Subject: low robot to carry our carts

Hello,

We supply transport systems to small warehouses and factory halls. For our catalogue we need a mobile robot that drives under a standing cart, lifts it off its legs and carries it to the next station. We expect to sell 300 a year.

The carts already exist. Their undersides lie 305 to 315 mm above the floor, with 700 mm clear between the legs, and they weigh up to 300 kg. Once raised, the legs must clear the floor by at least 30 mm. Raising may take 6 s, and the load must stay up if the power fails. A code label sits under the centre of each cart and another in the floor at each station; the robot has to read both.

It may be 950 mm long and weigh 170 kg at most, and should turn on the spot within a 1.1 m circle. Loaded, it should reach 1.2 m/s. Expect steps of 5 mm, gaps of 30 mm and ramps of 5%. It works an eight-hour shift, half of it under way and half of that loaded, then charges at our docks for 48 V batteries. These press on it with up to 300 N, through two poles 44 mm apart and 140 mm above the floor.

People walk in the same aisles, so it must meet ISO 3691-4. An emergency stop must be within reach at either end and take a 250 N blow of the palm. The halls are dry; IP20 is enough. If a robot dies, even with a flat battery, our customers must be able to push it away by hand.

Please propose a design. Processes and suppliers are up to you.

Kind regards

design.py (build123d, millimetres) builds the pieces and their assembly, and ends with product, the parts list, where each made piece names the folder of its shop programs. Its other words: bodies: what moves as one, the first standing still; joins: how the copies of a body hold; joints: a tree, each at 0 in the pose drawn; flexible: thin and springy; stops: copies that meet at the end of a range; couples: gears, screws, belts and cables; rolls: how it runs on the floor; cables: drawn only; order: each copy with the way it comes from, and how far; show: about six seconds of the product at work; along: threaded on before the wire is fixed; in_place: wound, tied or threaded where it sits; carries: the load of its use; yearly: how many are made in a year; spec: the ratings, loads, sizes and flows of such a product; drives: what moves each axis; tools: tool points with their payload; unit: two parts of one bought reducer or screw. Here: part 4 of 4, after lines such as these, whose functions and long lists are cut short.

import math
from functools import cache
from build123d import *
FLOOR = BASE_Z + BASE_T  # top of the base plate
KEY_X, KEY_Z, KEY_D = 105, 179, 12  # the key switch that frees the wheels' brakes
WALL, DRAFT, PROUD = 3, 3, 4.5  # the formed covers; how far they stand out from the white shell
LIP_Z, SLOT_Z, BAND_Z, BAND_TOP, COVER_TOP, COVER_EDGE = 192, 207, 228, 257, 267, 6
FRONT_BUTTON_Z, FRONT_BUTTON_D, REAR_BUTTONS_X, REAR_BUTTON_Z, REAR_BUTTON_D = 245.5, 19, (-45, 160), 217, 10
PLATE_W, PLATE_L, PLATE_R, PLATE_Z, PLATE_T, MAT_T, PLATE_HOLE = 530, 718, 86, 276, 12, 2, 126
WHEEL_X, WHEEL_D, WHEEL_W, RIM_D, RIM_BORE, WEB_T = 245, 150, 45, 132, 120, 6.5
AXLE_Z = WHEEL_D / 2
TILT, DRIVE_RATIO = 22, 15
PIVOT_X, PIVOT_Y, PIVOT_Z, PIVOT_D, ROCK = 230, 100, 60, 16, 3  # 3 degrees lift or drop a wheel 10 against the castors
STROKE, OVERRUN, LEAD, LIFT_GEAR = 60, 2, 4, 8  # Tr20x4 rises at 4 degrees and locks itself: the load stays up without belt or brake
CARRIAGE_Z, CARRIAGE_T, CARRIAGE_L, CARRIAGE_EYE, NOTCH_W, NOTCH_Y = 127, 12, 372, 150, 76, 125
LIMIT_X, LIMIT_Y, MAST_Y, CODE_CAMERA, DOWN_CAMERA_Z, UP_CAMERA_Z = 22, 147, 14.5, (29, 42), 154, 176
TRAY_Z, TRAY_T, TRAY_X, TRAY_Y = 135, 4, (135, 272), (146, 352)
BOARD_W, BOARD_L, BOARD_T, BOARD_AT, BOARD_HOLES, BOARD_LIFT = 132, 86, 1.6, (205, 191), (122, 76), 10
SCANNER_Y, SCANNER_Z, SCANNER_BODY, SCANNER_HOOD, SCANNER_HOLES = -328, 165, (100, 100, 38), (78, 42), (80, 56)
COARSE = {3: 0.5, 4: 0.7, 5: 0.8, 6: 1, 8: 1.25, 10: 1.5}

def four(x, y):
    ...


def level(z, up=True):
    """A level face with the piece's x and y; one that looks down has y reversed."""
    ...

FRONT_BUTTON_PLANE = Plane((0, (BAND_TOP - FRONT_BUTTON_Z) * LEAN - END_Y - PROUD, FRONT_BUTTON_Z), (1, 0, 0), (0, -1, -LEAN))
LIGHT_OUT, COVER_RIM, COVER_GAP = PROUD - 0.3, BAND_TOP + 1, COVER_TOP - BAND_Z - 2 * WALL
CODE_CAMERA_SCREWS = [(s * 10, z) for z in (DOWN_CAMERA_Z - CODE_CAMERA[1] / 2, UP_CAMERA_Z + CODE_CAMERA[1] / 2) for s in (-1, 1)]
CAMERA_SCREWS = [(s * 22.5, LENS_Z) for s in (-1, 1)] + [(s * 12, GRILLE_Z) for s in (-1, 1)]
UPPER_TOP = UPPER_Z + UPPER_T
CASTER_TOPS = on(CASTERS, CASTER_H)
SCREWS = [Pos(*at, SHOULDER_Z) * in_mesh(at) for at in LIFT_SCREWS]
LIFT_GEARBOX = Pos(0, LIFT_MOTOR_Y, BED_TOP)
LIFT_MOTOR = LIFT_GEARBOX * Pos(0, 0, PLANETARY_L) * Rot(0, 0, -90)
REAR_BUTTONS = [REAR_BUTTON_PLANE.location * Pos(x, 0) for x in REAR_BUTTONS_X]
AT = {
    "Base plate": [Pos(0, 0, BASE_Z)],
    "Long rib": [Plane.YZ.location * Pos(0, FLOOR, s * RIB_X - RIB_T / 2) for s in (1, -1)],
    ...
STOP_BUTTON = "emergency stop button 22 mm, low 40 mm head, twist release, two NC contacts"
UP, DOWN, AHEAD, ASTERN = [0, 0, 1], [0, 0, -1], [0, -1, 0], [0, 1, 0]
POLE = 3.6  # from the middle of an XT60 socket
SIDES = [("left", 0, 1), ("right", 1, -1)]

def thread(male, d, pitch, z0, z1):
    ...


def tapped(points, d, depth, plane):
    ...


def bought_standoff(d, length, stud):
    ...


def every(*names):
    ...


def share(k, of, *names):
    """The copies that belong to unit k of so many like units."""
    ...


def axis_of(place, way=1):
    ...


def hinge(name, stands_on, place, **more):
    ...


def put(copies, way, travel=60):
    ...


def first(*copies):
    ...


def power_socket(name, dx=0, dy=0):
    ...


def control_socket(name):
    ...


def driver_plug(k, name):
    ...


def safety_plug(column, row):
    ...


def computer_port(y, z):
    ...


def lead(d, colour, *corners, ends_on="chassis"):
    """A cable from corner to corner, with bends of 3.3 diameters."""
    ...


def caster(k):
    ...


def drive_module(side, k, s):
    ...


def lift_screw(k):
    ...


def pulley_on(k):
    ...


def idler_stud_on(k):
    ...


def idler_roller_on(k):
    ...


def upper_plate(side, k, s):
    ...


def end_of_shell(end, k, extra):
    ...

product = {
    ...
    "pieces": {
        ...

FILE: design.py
        "Lift buffer": {"bought": "polyurethane buffer sleeve 20 x 32 x 33", "material": "polyurethane rubber", "finish": "#d9822b rubber", "grams": 19},
        "Camera mast": {"folder": "camera_mast", "material": "mild steel S235", "finish": "zinc steel"},
        "Code camera": {"bought": "code-reading camera 29 x 29 with lens and light, USB 5 V 2 W", "material": "aluminium", "finish": "black paint", "grams": 130, "threads": tapped([(x, -CODE_CAMERA[1] / 2) for x, _ in CODE_CAMERA_SCREWS[:2]], 3, 7, Plane((0, MAST_Y, 0), (1, 0, 0), (0, 1, 0)))},
        "Code camera screw": {"bought": "ISO4762 M3x8"},
        "Limit bracket": {"folder": "limit_bracket", "material": "mild steel S235", "finish": "zinc steel"},
        "Bed bracket screw": {"bought": "ISO4762 M5x12"},
        "Limit switch": {"bought": "inductive limit switch M12x1, 4 mm, 24 V PNP", "material": "brass", "finish": "nickel", "grams": 25, "threads": [thread(True, 12, 1, -16, 0)]},
        "Limit switch nut": {"bought": "panel nut M12x1", "material": "brass", "finish": "nickel", "grams": 4, "threads": [thread(False, 12, 1, 0, 4)]},
        "Carriage": {"folder": "carriage", "material": "mild steel S235", "finish": "zinc steel"},
        "Guide bush": {"bought": "linear ball bush 20 x 32 x 42, square flange, 882 N", "material": "bearing steel", "finish": "ground steel", "grams": 160},
        "Guide bush screw, thread lock": {"bought": "ISO4762 M5x12"},
        "Lead nut screw": {"bought": "ISO4762 M6x20"},
        "Column": {"folder": "column", "material": "aluminium 6061-T6", "finish": "black anodised aluminium"},
        "Column screw": {"bought": "ISO4762 M8x25"},
        "Tie frame": {"folder": "tie_frame", "material": "mild steel S235", "finish": "zinc steel"},
        "Tie frame screw": {"bought": "ISO7380 M8x20", "finish": "blackened steel"},
        "Camera ring": {"folder": "camera_ring", "material": "aluminium 6061-T6", "finish": "aluminium"},
        "Code window": {"folder": "code_window", "material": "acrylic", "finish": "clear"},
        "Top plate": {"folder": "top_plate", "material": "aluminium 6061-T6", "finish": "black paint"},
        "Mat": {"folder": "mat", "material": "rubber", "finish": "#4b4c58 rubber"},
        "Top plate screw": {"bought": "ISO4762 M8x25", "finish": "blackened steel"},
        "Servo driver": {"bought": "servo driver 48 V, 15 A, 35 A peak, 24 V logic, CANopen, two-channel safe torque off, encoder output, brake output and release input", "material": "aluminium", "finish": "#3a5f8a paint", "grams": 370},
        "Brake chopper": {"bought": "brake chopper for a 48 V bus, opens at 57 V, with 3.3 ohm resistor for 1 kJ a stop and thermal cut-out", "material": "aluminium", "finish": "aluminium", "grams": 280},
        "Driver screw": {"bought": "ISO4762 M5x12"},
        "Safety controller": {"bought": "safety controller PL e, 24 V 4 W, two-channel inputs, 8k2 edge inputs, speed monitor, timed safe outputs, CANopen", "material": "PC", "finish": "#e8c018 plastic", "grams": 310},
        "Safety controller screw": {"bought": "ISO4762 M5x10"},
        "Camera bracket": {"folder": "camera_bracket", "material": "mild steel S235", "finish": "zinc steel"},
        "Depth camera": {"bought": "stereo depth camera 90 x 25 x 25, USB 5 V 3.5 W", "material": "aluminium", "finish": "aluminium", "grams": 75, "threads": tapped([(x, 0) for x, _ in CAMERA_SCREWS[:2]], 3, 7, level(0, False))},
        "Speaker": {"bought": "speaker 40 mm, 8 ohm 3 W", "material": "steel", "finish": "black plastic", "grams": 45, "threads": tapped([(x, 0) for x, _ in CAMERA_SCREWS[2:]], 3, 7, level(0, False))},
        "Camera screw": {"bought": "ISO4762 M3x8"},
        "Scanner stand": {"folder": "scanner_stand", "material": "mild steel S235", "finish": "zinc steel"},
        "Laser scanner": {"bought": "safety laser scanner 270 degrees, 24 V 4 W, two safety outputs, switched field sets, Ethernet", "material": "aluminium", "finish": "black plastic", "grams": 670, "threads": tapped(four(SCANNER_HOLES[0] / 2, SCANNER_HOLES[1] / 2), 5, 12, level(0, False))},
        "Scanner screw": {"bought": "ISO4762 M5x12"},
        "Charger bracket": {"folder": "charger_bracket", "material": "structural steel S355", "finish": "zinc steel"},
        "Charging block": {"folder": "charging_block", "material": "acetal (POM)", "finish": "#b4b6c4 plastic"},
        "Charging contact": {"folder": "charging_contact", "material": "copper", "finish": "nickel"},
        "Contact screw": {"bought": "ISO4762 M4x14"},
        "Cable lug": {"bought": "crimp ring terminal M4 for 4 mm2, bent 90 degrees, tinned", "material": "copper", "finish": "nickel", "grams": 2.5},
        "Lug screw": {"bought": "ISO4762 M4x8"},
        "Charging block screw": {"bought": "ISO4762 M4x12"},
        "Bracket screw": {"bought": "ISO4762 M5x12"},
        "Battery": {"bought": "lithium iron phosphate battery 48 V 30 Ah, 60 A, with protection board, 63 A fuse, thermistor, CAN and on-off input", "material": "steel", "finish": "#27406b paint", "grams": 16500},
        "Battery pad": {"folder": "battery_pad", "material": "foam", "finish": "black rubber"},
        "Battery strap": {"folder": "battery_strap", "material": "mild steel S235", "finish": "zinc steel"},
        "Strap screw": {"bought": "ISO4762 M5x12"},
        "Tray standoff": bought_standoff(5, TRAY_Z - FLOOR, 8),
        "Electrics tray": {"folder": "electrics_tray", "material": "mild steel S235", "finish": "zinc steel"},
        "Tray screw": {"bought": "ISO7380 M5x10"},
        "Board standoff": bought_standoff(3, BOARD_LIFT, 6),
        "Power board": {"folder": "power_board", "material": "FR4", "finish": "green"},
        "Control board": {"folder": "control_board", "material": "FR4", "finish": "green"},
        "Board screw": {"bought": "ISO4762 M3x8"},
        "Computer": {"bought": "fanless navigation computer with inertial sensor and Wi-Fi radio, 24 V 25 W", "material": "aluminium", "finish": "#55585e paint", "grams": 800},
        "Converter": {"bought": "DC-DC converter 48 V to 24 V, 150 W", "material": "aluminium", "finish": "aluminium", "grams": 260},
        "Contactor": {"bought": "sealed DC contactor 50 A with mirror contact, coil 24 V 3 W", "material": "PBT", "finish": "black plastic", "grams": 130},
        "Unit screw": {"bought": "ISO4762 M4x8"},
        "Front shell": {"folder": "front_shell", "material": "steel DC01", "finish": "white paint"},
        "Rear shell": {"folder": "rear_shell", "material": "steel DC01", "finish": "white paint"},
        "Deck tab": {"folder": "deck_tab", "material": "steel DC01", "finish": "white paint"},
        "Foot tab": {"folder": "foot_tab", "material": "steel DC01", "finish": "white paint"},
        "Seam strip": {"folder": "seam_strip", "material": "steel DC01", "finish": "white paint"},
        "Side panel": {"folder": "side_panel", "material": "steel DC01", "finish": "white paint"},
        "Clinch nut": {"bought": "CLINCH M4"},
        "Shell screw": {"bought": "ISO7380 M5x10"},
        "Side panel screw": {"bought": "ISO7380 M4x8", "finish": "white paint"},
        "Front carrier": {"folder": "front_carrier", "material": "steel DC01", "finish": "black paint"},
        "Rear carrier": {"folder": "rear_carrier", "material": "steel DC01", "finish": "black paint"},
        "Carrier washer": {"bought": "ISO7089 M3"},
        "Carrier screw": {"bought": "ISO7380 M3x6"},
        "Lead grommet": {"bought": "push-in rubber grommet for a hole of 12", "material": "rubber", "finish": "black rubber", "grams": 0.5},
        "Switch strip": {"bought": "bumper switch strip 11 x 5, 24 V, with 8k2 end resistor", "material": "rubber", "finish": "yellow rubber", "grams": 75},
        "Bumper": {"folder": "bumper", "material": "rubber EPDM", "finish": "#1c1c1e rubber"},
        "Bezel": {"folder": "bezel", "material": "aluminium 6061-T6", "finish": "black paint"},
        "Camera window": {"folder": "camera_window", "material": "acrylic", "finish": "clear"},
        "Bezel screw": {"bought": "ISO7380 M3x6"},
        "Stop cup": {"folder": "stop_cup", "material": "ABS", "finish": "#e8c018 plastic"},
        "Stop button": {"bought": STOP_BUTTON, "material": "pa6", "finish": "black plastic", "grams": 14, "threads": [thread(True, 22, 1.5, -13, -0.5)]},
        "Stop button head": {"bought": STOP_BUTTON, "material": "pa6", "finish": "#b8321e plastic", "grams": 14},
        "Stop button nut": {"bought": STOP_BUTTON, "material": "pa6", "finish": "grey plastic", "grams": 4, "threads": [thread(False, 22, 1.5, 0, 6)]},
        "Stop button contacts": {"bought": STOP_BUTTON, "material": "pa6", "finish": "grey plastic", "grams": 28},
        "Brake release switch": {"bought": "key switch 12 mm, two NO contacts, 24 V", "material": "brass", "finish": "brass", "grams": 16, "threads": [thread(True, KEY_D, 1, -24, 0)]},
        "Rescue socket": {"bought": "locking panel socket 12 mm, 2 poles, 24 V 5 A", "material": "brass", "finish": "nickel", "grams": 14, "threads": [thread(True, KEY_D, 1, -24, 0)]},
        "Release switch nut": {"bought": "panel nut M12x1", "material": "brass", "finish": "nickel", "grams": 4, "threads": [thread(False, KEY_D, 1, 0, 4)]},
        "Deck standoff": bought_standoff(5, BAND_Z - WALL - UPPER_TOP, 8),
        "Deck": {"folder": "deck", "material": "ABS", "finish": "#151517 plastic"},
        "Deck screw": {"bought": "ISO7380 M4x8", "finish": "blackened steel"},
        "Button seal": {"bought": "sealing washer 10 x 12.5 x 1.2", "material": "rubber NBR", "finish": "black rubber", "grams": 0.05},
        "Reset button": {"bought": "lit push button 10 mm, red, 24 V", "material": "brass", "finish": "red plastic", "grams": 5, "threads": [thread(True, REAR_BUTTON_D, 0.75, -14, 0)]},
        "Start button": {"bought": "lit push button 10 mm, green, 24 V", "material": "brass", "finish": "green plastic", "grams": 5, "threads": [thread(True, REAR_BUTTON_D, 0.75, -14, 0)]},
        "Rear button nut": {"bought": "panel nut M10x0.75", "material": "brass", "finish": "nickel", "grams": 1, "threads": [thread(False, REAR_BUTTON_D, 0.75, 0, 2)]},
        "Band": {"folder": "band", "material": "ABS", "finish": "#151517 plastic"},
        "Power button": {"bought": "stainless push button 19 mm, short, 24 V", "material": "stainless steel", "finish": "stainless steel", "grams": 18, "threads": [thread(True, FRONT_BUTTON_D, 1, -14, 0)]},
        "Power button nut": {"bought": "panel nut M19x1", "material": "brass", "finish": "nickel", "grams": 3, "threads": [thread(False, FRONT_BUTTON_D, 1, 0, 3)]},
        "Side light": {"folder": "side_light", "material": "acrylic", "finish": "#2b86ff plastic"},
        "Corner light left": {"folder": "corner_light_left", "material": "acrylic", "finish": "#c4e4f6 plastic"},
        "Corner light right": {"folder": "corner_light_right", "material": "acrylic", "finish": "#c4e4f6 plastic"},
        "Side LED strip": {"bought": "LED strip 24 V 3 W, blue, self-adhesive, 10 wide", "material": "polyimide", "finish": "white plastic", "grams": 10},
        "Corner LED strip": {"bought": "LED strip 24 V 2 W, ice blue, self-adhesive, 8 wide", "material": "polyimide", "finish": "white plastic", "grams": 6},
        "Cover standoff": bought_standoff(5, COVER_GAP, 14),
        "Cover spacer": {"bought": "female-female hexagon spacer M5 x 33, steel", "material": "steel", "finish": "zinc steel", "grams": 11, "threads": [thread(False, 5, COARSE[5], z, z + 10) for z in (0, COVER_GAP - 10)]},
        "Spacer screw": {"bought": "ISO7380 M5x10", "finish": "blackened steel"},
        "Top cover": {"folder": "top_cover", "material": "ABS", "finish": "#2a2a30 plastic"},
        "Cover screw": {"bought": "ISO7380 M5x10", "finish": "blackened steel"},
        "Cover centre screw": {"bought": "ISO7380 M4x10", "finish": "blackened steel"},
    },

    "bodies": {
        "chassis": ["Base plate-1"],
        **{f"{side} rocker": share(k, 2, "Rocker arm", "Pivot boss", "Caster pad", "Jack lug", "Pivot bush", "Jack screw", "Jack lock nut", "Wheel bearing housing", "Wheel bearing outer ring", "Outer spacer", "Housing circlip",
                                   "Drive gearbox", "Housing screw", "Drive motor") + share(k, 3, "Motor screw") + share(k, 4, "Caster plate", "Caster screw, thread lock") for side, k, _ in SIDES},
        **{f"{side} wheel": share(k, 2, "Tyre", "Wheel hub", "Wheel screw, thread lock", "Axle", "Axle circlip", "Gearbox circlip", "Axle key", "Inner spacer", "Wheel bearing inner ring", "Drive gearbox output") for side, k, _ in SIDES},
        **{f"{side} rotor": share(k, 2, "Drive motor rotor", "Drive gearbox input") + share(k, 3, "Input set screw, thread lock") for side, k, _ in SIDES},
        **{f"caster {k + 1} swivel": share(k, 4, "Caster fork") for k in range(4)},
        **{f"caster {k + 1} wheel": share(k, 4, "Caster wheel") for k in range(4)},
        "lift": every("Carriage", "Guide bush", "Guide bush screw, thread lock", "Lead nut", "Lead nut screw", "Column", "Column screw", "Camera ring", "Top plate", "Mat", "Top plate screw") + ["Code window-1"],
        **{f"lift screw {k + 1}": share(k, 4, "Lead screw", "Screw bearing inner ring", "Lock nut", "Screw key", "Screw pulley", "Screw pulley set screw, thread lock") for k in range(4)},
        **{f"idler {k + 1}": share(k, 3, "Idler roller", "Idler bearing outer ring") for k in range(3)},
        "lift pulley": every("Lift gearbox output", "Motor key", "Motor pulley", "Motor pulley set screw, thread lock"),
        "lift rotor": every("Lift motor rotor", "Lift gearbox input") + ["Input set screw, thread lock-3"],
    },
    "joins": [
        *[[copy, "Base plate-1", "weld"] for copy in every("Long rib", "Cross rib", "Side rib", "Pivot lug", "Battery stop", "Caster seat")],  # MIG fillets, stitched; along the wheel wells on the inside only
        *[[copy, f"Rocker arm-{k + 1}", "weld"] for k in range(2) for copy in share(k, 2, "Pivot boss", "Caster pad", "Jack lug")],  # MIG fillets
        *[[copy, f"{end} shell-1", "weld"] for k, end in enumerate(("Front", "Rear")) for copy in share(k, 2, "Deck tab", "Foot tab", "Seam strip")],  # spot welds, in a fixture that sets their holes
        *[[a, b, "press"] for a, b in zip(every("Lift buffer"), every("Guide post", "Guide post"))],
        *[[copy, "Base plate-1", "glue"] for copy in every("Bump pad")],
        *[[a, b, "glue"] for a, b in zip(every("Antenna", "Mat", "Code window", "Camera window", "Battery pad", "Switch strip", "Bumper", "Stop cup", "Side LED strip"),
                                         every("Upper plate", "Top plate", "Camera ring", "Base plate", "Bezel", "Battery strap", "Front carrier", "Rear carrier", "Front carrier", "Rear carrier", "Front shell", "Rear shell", "Side light"))],
        *[[copy, "Band-1", "glue"] for copy in every("Side light", "Corner light left", "Corner light right")],
        *[[f"Corner LED strip-{2 * k + j + 1}", f"Corner light {hand}-{k + 1}", "glue"] for k in range(2) for j, hand in enumerate(("left", "right"))],
        *[[a, b, "overmould"] for a, b in zip(every("Tyre"), every("Wheel hub"))],
        *[[copy, f"Pivot boss-{k + 1}", "press"] for k in range(2) for copy in share(k, 2, "Pivot bush")],
        *[[copy, f"Axle-{k + 1}", "press"] for k in range(2) for copy in share(k, 2, "Wheel bearing inner ring", "Axle key")],
        *[[copy, f"Idler roller-{k + 1}", "press"] for k in range(3) for copy in share(k, 3, "Idler bearing outer ring")],
        *[[a, b, "snap"] for a, b in zip(every("Housing circlip", "Axle circlip", "Gearbox circlip", "Idler circlip"), every("Wheel bearing housing", "Axle", "Axle", "Idler stud"))],  # sprung into their grooves with a tool
        *[[a, b, "press"] for a, b in zip(every("Lead grommet"), every("Front shell", "Rear shell"))],
        *[[nut, sheet, "press"] for k in range(2) for nut, sheet in zip(share(k, 2, "Clinch nut"), share(k, 2, "Deck tab") + sorted(2 * share(k, 2, "Seam strip")))],  # clinched: the sheet flows into the nut's undercut
    ],
    "joints": [
        *[{"name": f"{side} rocker", "type": "hinge", "on": "chassis", "moves": f"{side} rocker", "at": [s * PIVOT_X, PIVOT_Y, PIVOT_Z], "axis": [1, 0, 0], "range": [-ROCK, ROCK]} for side, _, s in SIDES],
        *[{"name": f"{side} wheel", "type": "hinge", "on": f"{side} rocker", "moves": f"{side} wheel", "at": [s * WHEEL_X, 0, AXLE_Z], "axis": [1, 0, 0]} for side, _, s in SIDES],
        *[hinge(f"{side} rotor", f"{side} rocker", AT["Drive motor"][k]) for side, k, _ in SIDES],
        *[hinge(f"caster {k + 1} swivel", body, CASTER_TOPS[k]) for k, body in enumerate(("left rocker", "right rocker", "chassis", "chassis"))],
        *[hinge(f"caster {k + 1} wheel", f"caster {k + 1} swivel", AT["Caster wheel"][k]) for k in range(4)],
        {"name": "lift", "type": "slide", "on": "chassis", "moves": "lift", "at": [0, 0, CARRIAGE_Z], "axis": UP, "range": [-OVERRUN, STROKE + OVERRUN]},  # from buffer to buffer; it works from 0 to 60
        *[hinge(f"lift screw {k + 1}", "chassis", place) for k, place in enumerate(SCREWS)],
        *[hinge(f"idler {k + 1}", "chassis", place) for k, place in enumerate(AT["Idler roller"])],
        hinge("lift pulley", "chassis", LIFT_GEARBOX),
        hinge("lift rotor", "chassis", LIFT_MOTOR),
    ],
    "stops": [
        *[{"joint": f"{side} rocker", "at": at, "between": [f"Rocker arm-{k + 1}", pad]} for side, k, _ in SIDES for at, pad in zip((ROCK, -ROCK), share(k, 2, "Bump pad"))],
        {"joint": "lift", "at": -OVERRUN, "between": ["Guide bush-1", "Lift buffer-1"]},
        {"joint": "lift", "at": STROKE + OVERRUN, "between": ["Guide bush-1", "Lift buffer-5"]},
    ],
    "couples": [  # each chain is listed from its axis back to the motor, which is what drives it
        *[{"follows": f"{side} rotor", "drive": f"{side} wheel", "ratio": s * DRIVE_RATIO, "between": share(k, 2, "Drive gearbox input", "Drive gearbox output"), "unit": True} for side, k, s in SIDES],
        *[{"follows": f"lift screw {k + 1}", "drive": "lift", "ratio": -360 / LEAD, "between": share(k, 4, "Lead screw", "Lead nut"), "unit": True} for k in range(4)],
        *[{"follows": f"lift screw {k}", "drive": "lift screw 1", "between": [f"Screw pulley-{k}", "Screw pulley-1"], "belt": "Lift belt-1"} for k in (2, 3, 4)],
        {"follows": "lift pulley", "drive": "lift screw 1", "between": ["Motor pulley-1", "Screw pulley-1"], "belt": "Lift belt-1"},
        *[{"follows": f"idler {k + 1}", "drive": "lift screw 1", "between": [f"Idler roller-{k + 1}", "Screw pulley-1"], "belt": "Lift belt-1", "crossed": True} for k in range(3)],
        {"follows": "lift rotor", "drive": "lift pulley", "ratio": LIFT_GEAR, "between": ["Lift gearbox input-1", "Lift gearbox output-1"], "unit": True},
    ],
    "rolls": {"along": AHEAD, "wheels": [*[[f"{side} wheel", f"Tyre-{k + 1}"] for side, k, _ in SIDES], *[[f"caster {k + 1} wheel", *share(k, 4, "Caster wheel")] for k in range(4)]]},
    "drives": [
        # 1.27 N m x 15 x 0.9; the driver allows 45 N m for seconds, under the gearbox's 50; 191 rpm gives 1.5 m/s
        *[{"joint": f"{side} wheel", "by": share(k, 2, "Drive motor", "Drive motor rotor"), "rated": 17, "peak": 45, "speed": 1146, "brake": True} for side, k, _ in SIDES],
        # 0.64 N m x 16 x 0.92 is held by the driver to the 8.6 N m that the belt's 270 N give; at a friction of 0.12 the screws take 1.8 N m a kN; 2880 rpm lifts 60 in 5 s
        {"joint": "lift", "by": ["Lift motor-1", "Lift motor rotor-1"], "rated": 4500, "peak": 4800, "speed": 12, "brake": True},
    ],
    "tools": [{"on": "Mat-1", "at": [0, 0, PLATE_Z + PLATE_T + MAT_T], "payload_kg": 300}],
    "carries": [{"on": ["Mat-1"], "newtons": 2950}],
    # Rails
    #   48 V pack, 30 Ah, 63 A fuse inside: 6 mm2 through the isolating plug to the power board; 2.8 A as a shift's mean, 52 A for seconds with both wheels at their peak.
    #   48 V drive bus: through the drive contactor, then a 20 A fuse and 2.5 mm2 to each driver, 10 A at rated power, 25 A for seconds.
    #     The brake chopper hangs on the lift's branch; above 57 V it takes 980 W, and so the 510 J of a loaded stop that the pack refuses.
    #   Charging, 15 A: contacts, 20 A fuse, ideal diode, charge contactor. The diode keeps the contacts dead even behind a welded contactor; the control board reads the dock's voltage before it closes.
    #   24 V, 4 A of 6 at most: the converter (5 A fuse) is fed through diodes by pack or dock, so that the dock wakes a flat robot. A hand-held 24 V battery on the rescue socket feeds the rail itself, through its own slow 5 A fuse and a diode on the socket's pins. The control board has a 6.3 A fuse and four branches:
    #     computer with cameras and speaker 1.6 A (3 A fuse); drivers' logic and three brakes 1.2 A (2 A); safety controller, scanner and drive contactor 0.5 A (2 A); lights, limit switches and charge contactor 0.7 A (2 A).
    #   3.3 V, 0.1 A: a regulator on the control board. 5 V USB: from the computer to the three cameras.
    # Loads and inputs
    #   Left, right and lift motor, each with its brake: its own driver, motor cable; its encoder: the same driver, encoder cable.
    #   Drivers, battery, safety controller and computer: the control board's CAN bus. Scanner: Ethernet to the computer. Speaker and both antennas: the computer.
    #   Limit switches: inputs of the control board. Lights and the charge contactor's coil: its switches. Power button: through it to the battery's on-off input.
    # Stop circuit: the safety controller alone, PL d to ISO 3691-4
    #   In, each on two channels or monitored: both stop buttons, the scanner's outputs, both bumpers, each wheel's speed, the contactor's mirror contact, reset, start and the release key.
    #   Out: two torque-off channels to each driver, the drive contactor's coil, and the scanner's field set, chosen by speed and lift.
    #   A stop ramps the motors down at 1.5 m/s2; at rest, or after 1.2 s, or if the ramp isn't kept, torque-off and contactor drop and the brakes close. Buttons and bumpers latch it until reset.
    #   Astern and in a spin only the bumpers guard it, so there it allows 0.1 m/s, which stops in 7 of their 8 mm.
    #   The release key drops the torque and opens the wheels' brakes, for pushing; without any power, or with a dead safety controller or driver, the jack screws do instead. Two long-shank eye bolts, M8 x 35, in place of two opposite plate screws hoist it.
    # What goes from one end to the other lies in the two ducts; no cable crosses the way by which the battery or the lift comes out, but their own.
    "cables": [
        lead(5.5, "red", (99, 210, 249), (129, 210, 249), (129, 144, 183), (186, 87, 183), (196, 87, 182)),  # battery plus to the isolating plug
        lead(5.5, "red", (196, 105, 182), (186, 105, 183), (150, 141, 183), (150, 156, 198), (150, 201, 198), power_socket("battery", 0, POLE)),  # isolating plug to the power board
        lead(5.5, "black", (99, 228, 249), (123, 228, 249), (123, 192, 213), (150, 192, 186), power_socket("battery", 0, -POLE)),  # battery minus
        lead(5.5, "red", power_socket("drive contactor", 0, POLE), (177, 201, 192), (177, 216, 207), (162, 231, 207), (162, 261, 207), (161, 262, 186)),  # to the drive contactor
        lead(5.5, "red", power_socket("drive contactor", 0, -POLE), (177, 192, 195), (177, 213, 216), (159, 231, 216), (159, 261, 216), (180, 261, 195), (181, 262, 186)),  # back from the drive contactor
        lead(4.5, "red", power_socket("charge contactor", POLE), (210, 213, 183), (228, 213, 201), (228, 240, 201), (249, 261, 201), (249, 262, 186)),  # to the charge contactor
        lead(4.5, "red", power_socket("charge contactor", -POLE), (204, 213, 201), (204, 237, 201), (228, 261, 201), (229, 262, 186)),  # back from the charge contactor
        lead(4.5, "red", power_socket("contacts", POLE), (252, 225, 207), (123, 354, 207), (81, 354, 207), (21, 354, 147), (22, 372, 148.5)),  # plus charging contact
        lead(4.5, "black", power_socket("contacts", -POLE), (246, 225, 195), (117, 354, 195), (78, 354, 195), (30, 354, 147), (-21, 354, 147), (-22, 372, 148.5)),  # minus charging contact
        lead(8, "black", power_socket("driver 1"), (186, 159, 207), (138, 111, 207), (138, -195, 207), (138, -240, 162), (99, -279, 162), driver_plug(0, "48 V")),  # 48 V to the left driver
        lead(8, "black", power_socket("driver 2"), (213, 159, 198), (192, 159, 219), (138, 105, 219), (138, -213, 219), (99, -252, 219), (-42, -252, 219), (-99, -252, 162), (-99, -279, 135), driver_plug(1, "48 V")),  # 48 V to the right driver
        lead(8, "black", power_socket("driver 3"), (240, 159, 207), (210, 129, 207), (171, 129, 207), (147, 105, 207), (147, -210, 207), (117, -240, 207), (63, -240, 207), (-12, -246, 132), driver_plug(2, "48 V")),  # 48 V to the lift driver
        lead(6, "black", driver_plug(2, "chopper"), (24, -246, 141), (0, -282, 141), (0, -282, 61)),  # on to the brake chopper
        lead(5, "red", power_socket("converter"), (246, 180, 195), (246, 249, 195), (231, 264, 195), (231, 318, 195), (230, 318, 177)),  # 48 V to the converter
        lead(5, "blue", (174, 318, 177), (174, 318, 201), (132, 360, 201), (-171, 360, 201), (-189, 360, 219), (-189, 144, 219), (-156, 111, 219), (-156, -156, 219), control_socket("24 V in")),  # 24 V to the control board
        lead(4, "blue", (167, 322, 174), (143, 322, 174), (105, 360, 150), (105, 370, 150)),  # rescue socket, to the converter's 24 V terminal
        lead(7, "orange", driver_plug(0, "motor"), (99, -255, 144), (138, -294, 144), (138, -294, 108), (138, -273, 87), (138, -197, 87), (138, -177.1, 135.8), ends_on="left rocker"),  # left motor and brake
        lead(5, "green", driver_plug(0, "encoder"), (99, -267, 153), (138, -267, 153), (138, -291, 129), (138, -273, 111), (138, -216, 111), (138, -202.2, 145.9), ends_on="left rocker"),  # left encoder
        lead(7, "orange", driver_plug(1, "motor"), (-99, -255, 144), (-135, -219, 144), (-135, -156, 207), (-159, -132, 207), (-159, 189, 207), (-159, 279, 117), (-129, 279, 87), (-138, 197, 87), (-138, 177.1, 135.8), ends_on="right rocker"),  # right motor and brake
        lead(5, "green", driver_plug(1, "encoder"), (-99, -267, 144), (-135, -231, 144), (-135, -165, 210), (-165, -135, 210), (-165, 192, 210), (-165, 258, 144), (-165, 285, 144), (-138, 285, 117), (-138, 214, 117), (-138, 202.2, 145.9), ends_on="right rocker"),  # right encoder
        lead(6, "orange", driver_plug(2, "motor"), (-36, -246, 153), (0, -246, 189), (0, -246, 222), (0, -223, 222)),  # lift motor and brake
        lead(5, "green", driver_plug(2, "encoder"), (-24, -246, 129), (-27, -219, 156), (-27, -219, 249), (-10, -219, 249)),  # lift encoder
        lead(5, "purple", control_socket("drives"), (-162, -228, 192), (-144, -246, 192), (-144, -303, 192), (-99, -303, 147), driver_plug(1, "CAN 2")),  # CAN and 24 V to the right driver
        lead(5, "purple", driver_plug(1, "CAN 1"), (-99, -327, 132), (-99, -306, 153), (-50, -257, 153), (12, -257, 153), (12, -246, 129), driver_plug(2, "CAN 2")),  # on to the lift driver
        lead(5, "purple", driver_plug(2, "CAN 1"), (36, -246, 135), (51, -258, 150), (99, -306, 150), (99, -327, 129), driver_plug(0, "CAN 1")),  # on to the left driver
        lead(4, "purple", control_socket("battery"), (-210, -156, 183), (-168, -156, 225), (-168, 126, 225), (-168, 147, 246), (-96, 219, 246), (-83, 219, 246)),  # battery: CAN and on-off
        lead(5, "grey", control_socket("computer"), (-186, -228, 192), (-141, -228, 192), (-123, -246, 192), (-123, -270, 168), computer_port(-20, 30)),  # computer: 24 V and CAN
        lead(5, "grey", control_socket("safety"), (-210, -228, 201), (-174, -264, 201), (126, -264, 201), (159, -264, 168), safety_plug(0, 1)),  # safety controller: 24 V and CAN
        lead(3, "blue", control_socket("charge contactor"), (-177, -156, 204), (-165, -144, 204), (-165, 174, 204), (-165, 183, 195), (-117, 231, 195), (-117, 360, 195), (189, 360, 195), (246, 303, 195), (246, 276, 195), (246, 275, 181)),  # charge contactor's coil
        lead(3, "blue", control_socket("dock sense"), (-192, -156, 201), (-90, -258, 201), (78, -258, 201), (90, -258, 213), (138, -210, 213), (138, 117, 213), (138, 123, 219), (138, 174, 219), (192, 228, 219), (228, 228, 183), power_socket("dock sense")),  # the dock's voltage
        lead(3, "grey", control_socket("lower limit"), (-228, -156, 177), (-216, -156, 189), (-207, -147, 189), (-153, -147, 189), (-138, -147, 204), (-138, 189, 204), (-60, 189, 126), (3, 189, 126), (21, 171, 126), (22, 163, 127)),  # lower limit switch
        lead(3, "grey", control_socket("upper limit"), (-246, -156, 192), (-246, -126, 222), (-171, -126, 222), (-162, -126, 213), (-153, -117, 213), (-153, 186, 213), (21, 186, 213), (21, 171, 198), (22, 163, 199)),  # upper limit switch
        lead(4.5, "white", control_socket("band"), (-243, -228, 198), (-201, -270, 198), (153, -270, 198), (153, -225, 198), (153, -213, 210), (153, -153, 210), (183, -123, 210), (183, -113, 210)),  # to the band's socket
        lead(3.2, "white", (183, -108, 222), (183, -108, 234), (198, -123, 234), (198, -225, 234), (36, -387, 234), (24, -387, 246), (9.5, -386.5, 246)),  # power button
        lead(3.2, "white", (183, -96, 222), (183, -96, 243), (228, -141, 243), (292.2, -141, 243)),  # left lights
        lead(3.2, "white", (183, -102, 222), (183, -102, 228), (183, -117, 243), (183, -249, 243), (-177, -249, 243), (-285, -141, 243), (-292.2, -141, 243)),  # right lights
        *[lead(3.2, "white", (x * 292.2, y * 185, 243), (x * 272, y * 185, 243), (x * 272, y * 230, 252), (x * 292.2, y * 230, 252)) for x, y in four(1, 1)],  # on to the corner lights
        lead(5, "yellow", safety_plug(0, 0), (159, -294, 180), (123, -294, 180), (81, -252, 180), (24, -252, 180), (25, -270, 181)),  # scanner: 24 V, safety outputs and field set
        lead(4.5, "yellow", safety_plug(2, 0), (195, -294, 189), (195, -327, 189), (195, -327, 165), (183, -327, 153), (182.8, -326.9, 141.9)),  # front stop button
        lead(4.5, "yellow", safety_plug(5, 1), (249, -264, 174), (213, -228, 174), (150, -228, 174), (102, -228, 222), (87, -243, 222), (-105, -243, 222), (-150, -198, 222), (-150, 114, 222), (-183, 147, 222), (-183, 276, 222), (-183, 327, 171), (-182.8, 326.9, 141.9)),  # rear stop button
        lead(3.2, "yellow", safety_plug(3, 0), (213, -294, 171), (138, -369, 171), (126, -369, 171), (0, -369, 45), (0, -397, 45)),  # front bumper
        lead(3.2, "yellow", safety_plug(4, 1), (231, -264, 165), (231, -228, 201), (231, -216, 201), (159, -144, 201), (159, -132, 213), (159, 99, 213), (141, 117, 213), (141, 171, 213), (117, 195, 213), (117, 345, 63), (81, 381, 63), (18, 381, 63), (0, 381, 45), (0, 397, 45)),  # rear bumper
        lead(4, "yellow", safety_plug(3, 1), (213, -264, 198), (168, -219, 198), (168, -195, 222), (168, 126, 222), (195, 153, 222), (195, 315, 222), (153, 315, 180), (105, 363, 180), (105, 370, 179)),  # release key
        lead(4, "yellow", safety_plug(5, 0), (249, -294, 189), (237, -294, 201), (162, -219, 201), (162, -204, 216), (162, 117, 216), (189, 144, 216), (189, 156, 204), (189, 252, 204), (177, 264, 204), (177, 276, 192), (178, 275, 181)),  # drive contactor's coil and mirror contact
        lead(5, "yellow", safety_plug(1, 0), (177, -294, 177), (153, -270, 177), (99, -270, 177), (99, -291, 156), driver_plug(0, "safety")),  # left driver: torque-off, speed and brake release
        lead(5, "yellow", safety_plug(1, 1), (177, -264, 174), (177, -246, 192), (144, -246, 192), (129, -261, 192), (-72, -261, 192), (-99, -261, 165), (-99, -291, 135), driver_plug(1, "safety")),  # right driver: the same
        lead(4, "yellow", safety_plug(2, 1), (195, -264, 165), (174, -264, 186), (153, -243, 186), (132, -264, 186), (0, -264, 186), (0, -264, 144), (0, -246, 126), driver_plug(2, "safety")),  # lift driver: torque-off
        lead(4, "grey", safety_plug(4, 0), (231, -294, 168), (231, -270, 192), (-111, -270, 192), (-141, -240, 192), (-141, -216, 216), (-141, 135, 216), (-141, 147, 204), (-159, 147, 186), (-183, 147, 210), (-183, 113, 210)),  # to the deck's socket
        lead(3.2, "grey", (-183, 102, 222), (-183, 102, 234), (-162, 123, 234), (-162, 141, 216), (-162, 312, 216), (-117, 357, 216), (-50, 356, 216.5)),  # reset and start buttons
        lead(3.2, "grey", (-40, 356, 216.5), (155, 356, 216.5)),  # on to the start button
        lead(5, "blue", computer_port(0, 30), (-129, -288, 168), (-117, -288, 180), (-99, -288, 180), (-63, -252, 180), (-24, -252, 180), (-25, -270, 181)),  # scanner: Ethernet
        lead(4, "black", computer_port(20, 30), (-84, -309, 168), (-63, -330, 168), (-63, -378, 120), (-45, -378, 119)),  # depth camera
        lead(3, "black", computer_port(20, 14), (-105, -309, 153), (-69, -345, 153), (-69, -372, 126), (-30, -372, 87), (-16, -372, 86)),  # speaker
        lead(3.5, "black", computer_port(-20, 14), (-123, -270, 153), (-123, -204, 87), (-123, -183, 87), (-18, -78, 87), (-18, -18, 87), (-18, -18, 159), (0, 0, 159), (0, 0, 176)),  # upward camera
        lead(3.5, "black", computer_port(0, 14), (-123, -288, 153), (-123, -264, 153), (-123, -204, 93), (-123, -183, 93), (-27, -87, 93), (-27, -30, 93), (-27, 0, 123), (-27, 0, 147), (-14.5, 0, 146)),  # downward camera
        lead(3, "black", computer_port(-45, 30), (-87, -243, 168), (-54, -243, 201), (-45, -252, 201), (111, -252, 201), (162, -201, 201), (183, -201, 222), (234, -150, 222), (234, -45, 222), (234, -27, 204), (234, -20, 204)),  # left antenna
        lead(3, "black", computer_port(45, 30), (-129, -333, 168), (-129, -318, 183), (-144, -303, 183), (-144, -231, 183), (-144, -210, 204), (-234, -120, 204), (-234, -20, 204)),  # right antenna
    ],
    "order": [
        first("Base plate-1"), put(every("Pivot lug"), UP), put(every("Long rib"), UP), put(every("Cross rib", "Side rib", "Battery stop", "Caster seat"), UP, 90), *caster(2), *caster(3),
        put(every("Support post", "Bump pad"), UP), put(every("Base screw")[:6], DOWN), put(["Code window-2"], UP),
        *[step for side in SIDES for step in drive_module(*side)],
        *[step for side in SIDES for step in upper_plate(*side)], put(every("Upper plate screw", "Cable duct"), UP), put(every("Duct screw"), UP),
        {"group": "lift gearmotor", "steps": [
            first(*every("Lift gearbox", "Lift gearbox output", "Lift gearbox input")), put(every("Lift motor", "Lift motor rotor"), UP), put(share(2, 3, "Motor screw"), UP, 120), put(["Input set screw, thread lock-3"], AHEAD),
            put(every("Motor key"), axis_of(AT["Motor pulley set screw, thread lock"][0]), 20), put(every("Motor pulley"), DOWN), put(every("Motor pulley set screw, thread lock"), axis_of(AT["Motor pulley set screw, thread lock"][0]), 20)]},
        {"group": "code cameras", "steps": [first("Camera mast-1"), put(every("Code camera"), AHEAD), put(every("Code camera screw"), ASTERN)]},
        {"group": "limit switches", "steps": [first("Limit bracket-1"), put(every("Limit switch"), AHEAD), put(every("Limit switch nut"), ASTERN)]},
        {"group": "carriage", "steps": [
            first("Carriage-1"), put(every("Column"), UP), put(every("Column screw"), DOWN), put(every("Guide bush"), DOWN), put(every("Guide bush screw, thread lock"), DOWN),
            *[put(share(k, 4, "Lead screw", "Lead nut"), DOWN, 130) for k in range(4)], put(every("Lead nut screw"), DOWN, 100)]},
        {"group": "lift", "steps": [
            first("Lift bed-1"), put(every("Bed leg"), DOWN), put(every("Leg screw"), UP), *[step for k in range(4) for step in lift_screw(k)],
            put(every("Guide post"), UP), put(every("Guide post screw"), DOWN), put(every("Lift buffer")[:4], UP, 190),
            put(["@lift gearmotor"], UP), put(every("Lift gearbox screw"), DOWN), *[step for k in range(3) for step in idler_stud_on(k)],
            put(["@code cameras", "@limit switches"], UP, 180), put(every("Bed bracket screw"), UP, 170), put(["@carriage"], UP, 240), put(every("Lock nut"), DOWN),
            *[step for k in range(4) for step in pulley_on(k)], {"put": every("Lift belt"), "in_place": "wound"},  # laid over the pulleys' flanges while the idlers' studs are bare
            *[step for k in (1, 2, 0) for step in idler_roller_on(k)],  # behind the slack belt, the tensioner's roller last
            put(every("Tensioning lock nut"), ASTERN), put(every("Tensioning screw"), ASTERN, 70),
            put(every("Lift buffer")[4:], UP), put(every("Tie frame"), UP), put(every("Tie frame screw"), UP)]},
        put(["@lift"], UP, 250), put(every("Base screw")[6:], DOWN),
        put(every("Servo driver", "Brake chopper", "Safety controller"), UP, 100), put(every("Driver screw", "Safety controller screw"), UP, 100),
        {"group": "depth camera", "steps": [first("Camera bracket-1"), put(every("Depth camera", "Speaker"), AHEAD), put(every("Camera screw"), ASTERN)]},
        {"group": "charger", "steps": [
            first("Charging block-1"), put(every("Charging contact"), ASTERN), put(every("Contact screw", "Cable lug"), AHEAD), put(every("Lug screw"), AHEAD),
            put(every("Charger bracket"), AHEAD), put(every("Charging block screw"), AHEAD)]},
        put(["@depth camera", "@charger"], UP, 160), put(every("Bracket screw")[:4], UP, 160),
        {"group": "scanner", "steps": [first("Scanner stand-1"), put(every("Laser scanner"), UP), put(every("Scanner screw"), DOWN, 140)]},
        put(["@scanner"], UP, 220), put(every("Bracket screw")[4:], UP, 220),
        put(every("Tray standoff"), UP, 100), put(every("Electrics tray"), UP, 120), put(every("Tray screw", "Board standoff"), UP, 120),
        put(every("Power board", "Control board", "Computer", "Converter", "Contactor"), UP, 120), put(every("Board screw", "Unit screw"), UP, 120),
        *end_of_shell("Front", 0, [put(every("Bezel"), AHEAD), put(every("Bezel screw"), ASTERN), put(every("Camera window"), AHEAD)]),
        *end_of_shell("Rear", 1, [put(every("Brake release switch", "Rescue socket"), ASTERN), put(every("Release switch nut"), AHEAD)]),
        put(every("Shell screw"), UP, 200), put(every("Deck standoff"), UP),
        {"group": "strap", "steps": [first("Battery strap-1"), put(every("Battery pad"), DOWN, 160)]},
        put(every("Battery"), UP, 240), put(["@strap"], UP, 220), put(every("Strap screw"), UP, 200),
        {"group": "deck", "steps": [first("Deck-1"), put(every("Button seal"), axis_of(REAR_BUTTONS[0])), put(every("Reset button", "Start button"), axis_of(REAR_BUTTONS[0])), put(every("Rear button nut"), axis_of(REAR_BUTTONS[0], -1), 16)]},
        put(["@deck"], UP, 100), put(every("Deck screw"), UP),
        {"group": "band", "steps": [
            first("Band-1"), put(every("Power button"), axis_of(FRONT_BUTTON_PLANE.location)), put(every("Power button nut"), axis_of(FRONT_BUTTON_PLANE.location, -1), 16),
            put(every("Side light", "Corner light left", "Corner light right"), UP), put(every("Side LED strip", "Corner LED strip", "Cover spacer"), UP), put(every("Spacer screw"), DOWN)]},
        put(["@band"], UP), put(every("Cover standoff"), UP), put(every("Top cover"), UP), put(every("Cover screw", "Cover centre screw"), UP),
        {"group": "ring", "steps": [first("Camera ring-1"), put(["Code window-1"], DOWN)]},
        put(["@ring"], UP), put(every("Top plate"), UP), put(every("Mat"), UP), put(every("Top plate screw"), UP),
        *[put(share(k, 2, name), [s, 0, 0]) for _, k, s in SIDES for name in ("Side panel", "Side panel screw")],
    ],
    "show": [
        {"light": True, "move": {"roll": 500}, "seconds": 1.5},
        {"move": {"lift": STROKE}, "seconds": 2},
        {"move": {"roll": 1000}, "seconds": 1.5},
        {"move": {"lift": 0}, "seconds": 2},
    ],
    # A shift's mean, half of it under way and half of that loaded: 75 W for the 24 V rail, 50 W for the wheels, 10 W for the lift; 8 hours take 1080 of the pack's 1440 Wh.
    "spec": {"size": [626, 826, 290], "grams": 150000, "volts": 48, "watts": 135, "ip": 20, "run_hours": 8,
             "loads": [{"on": "Charging block-1", "newtons": 300, "way": AHEAD}, {"on": "Stop button head-1", "newtons": 250, "way": axis_of(AT["Stop button"][0], -1)}]},  # docking; a blow of the palm
}
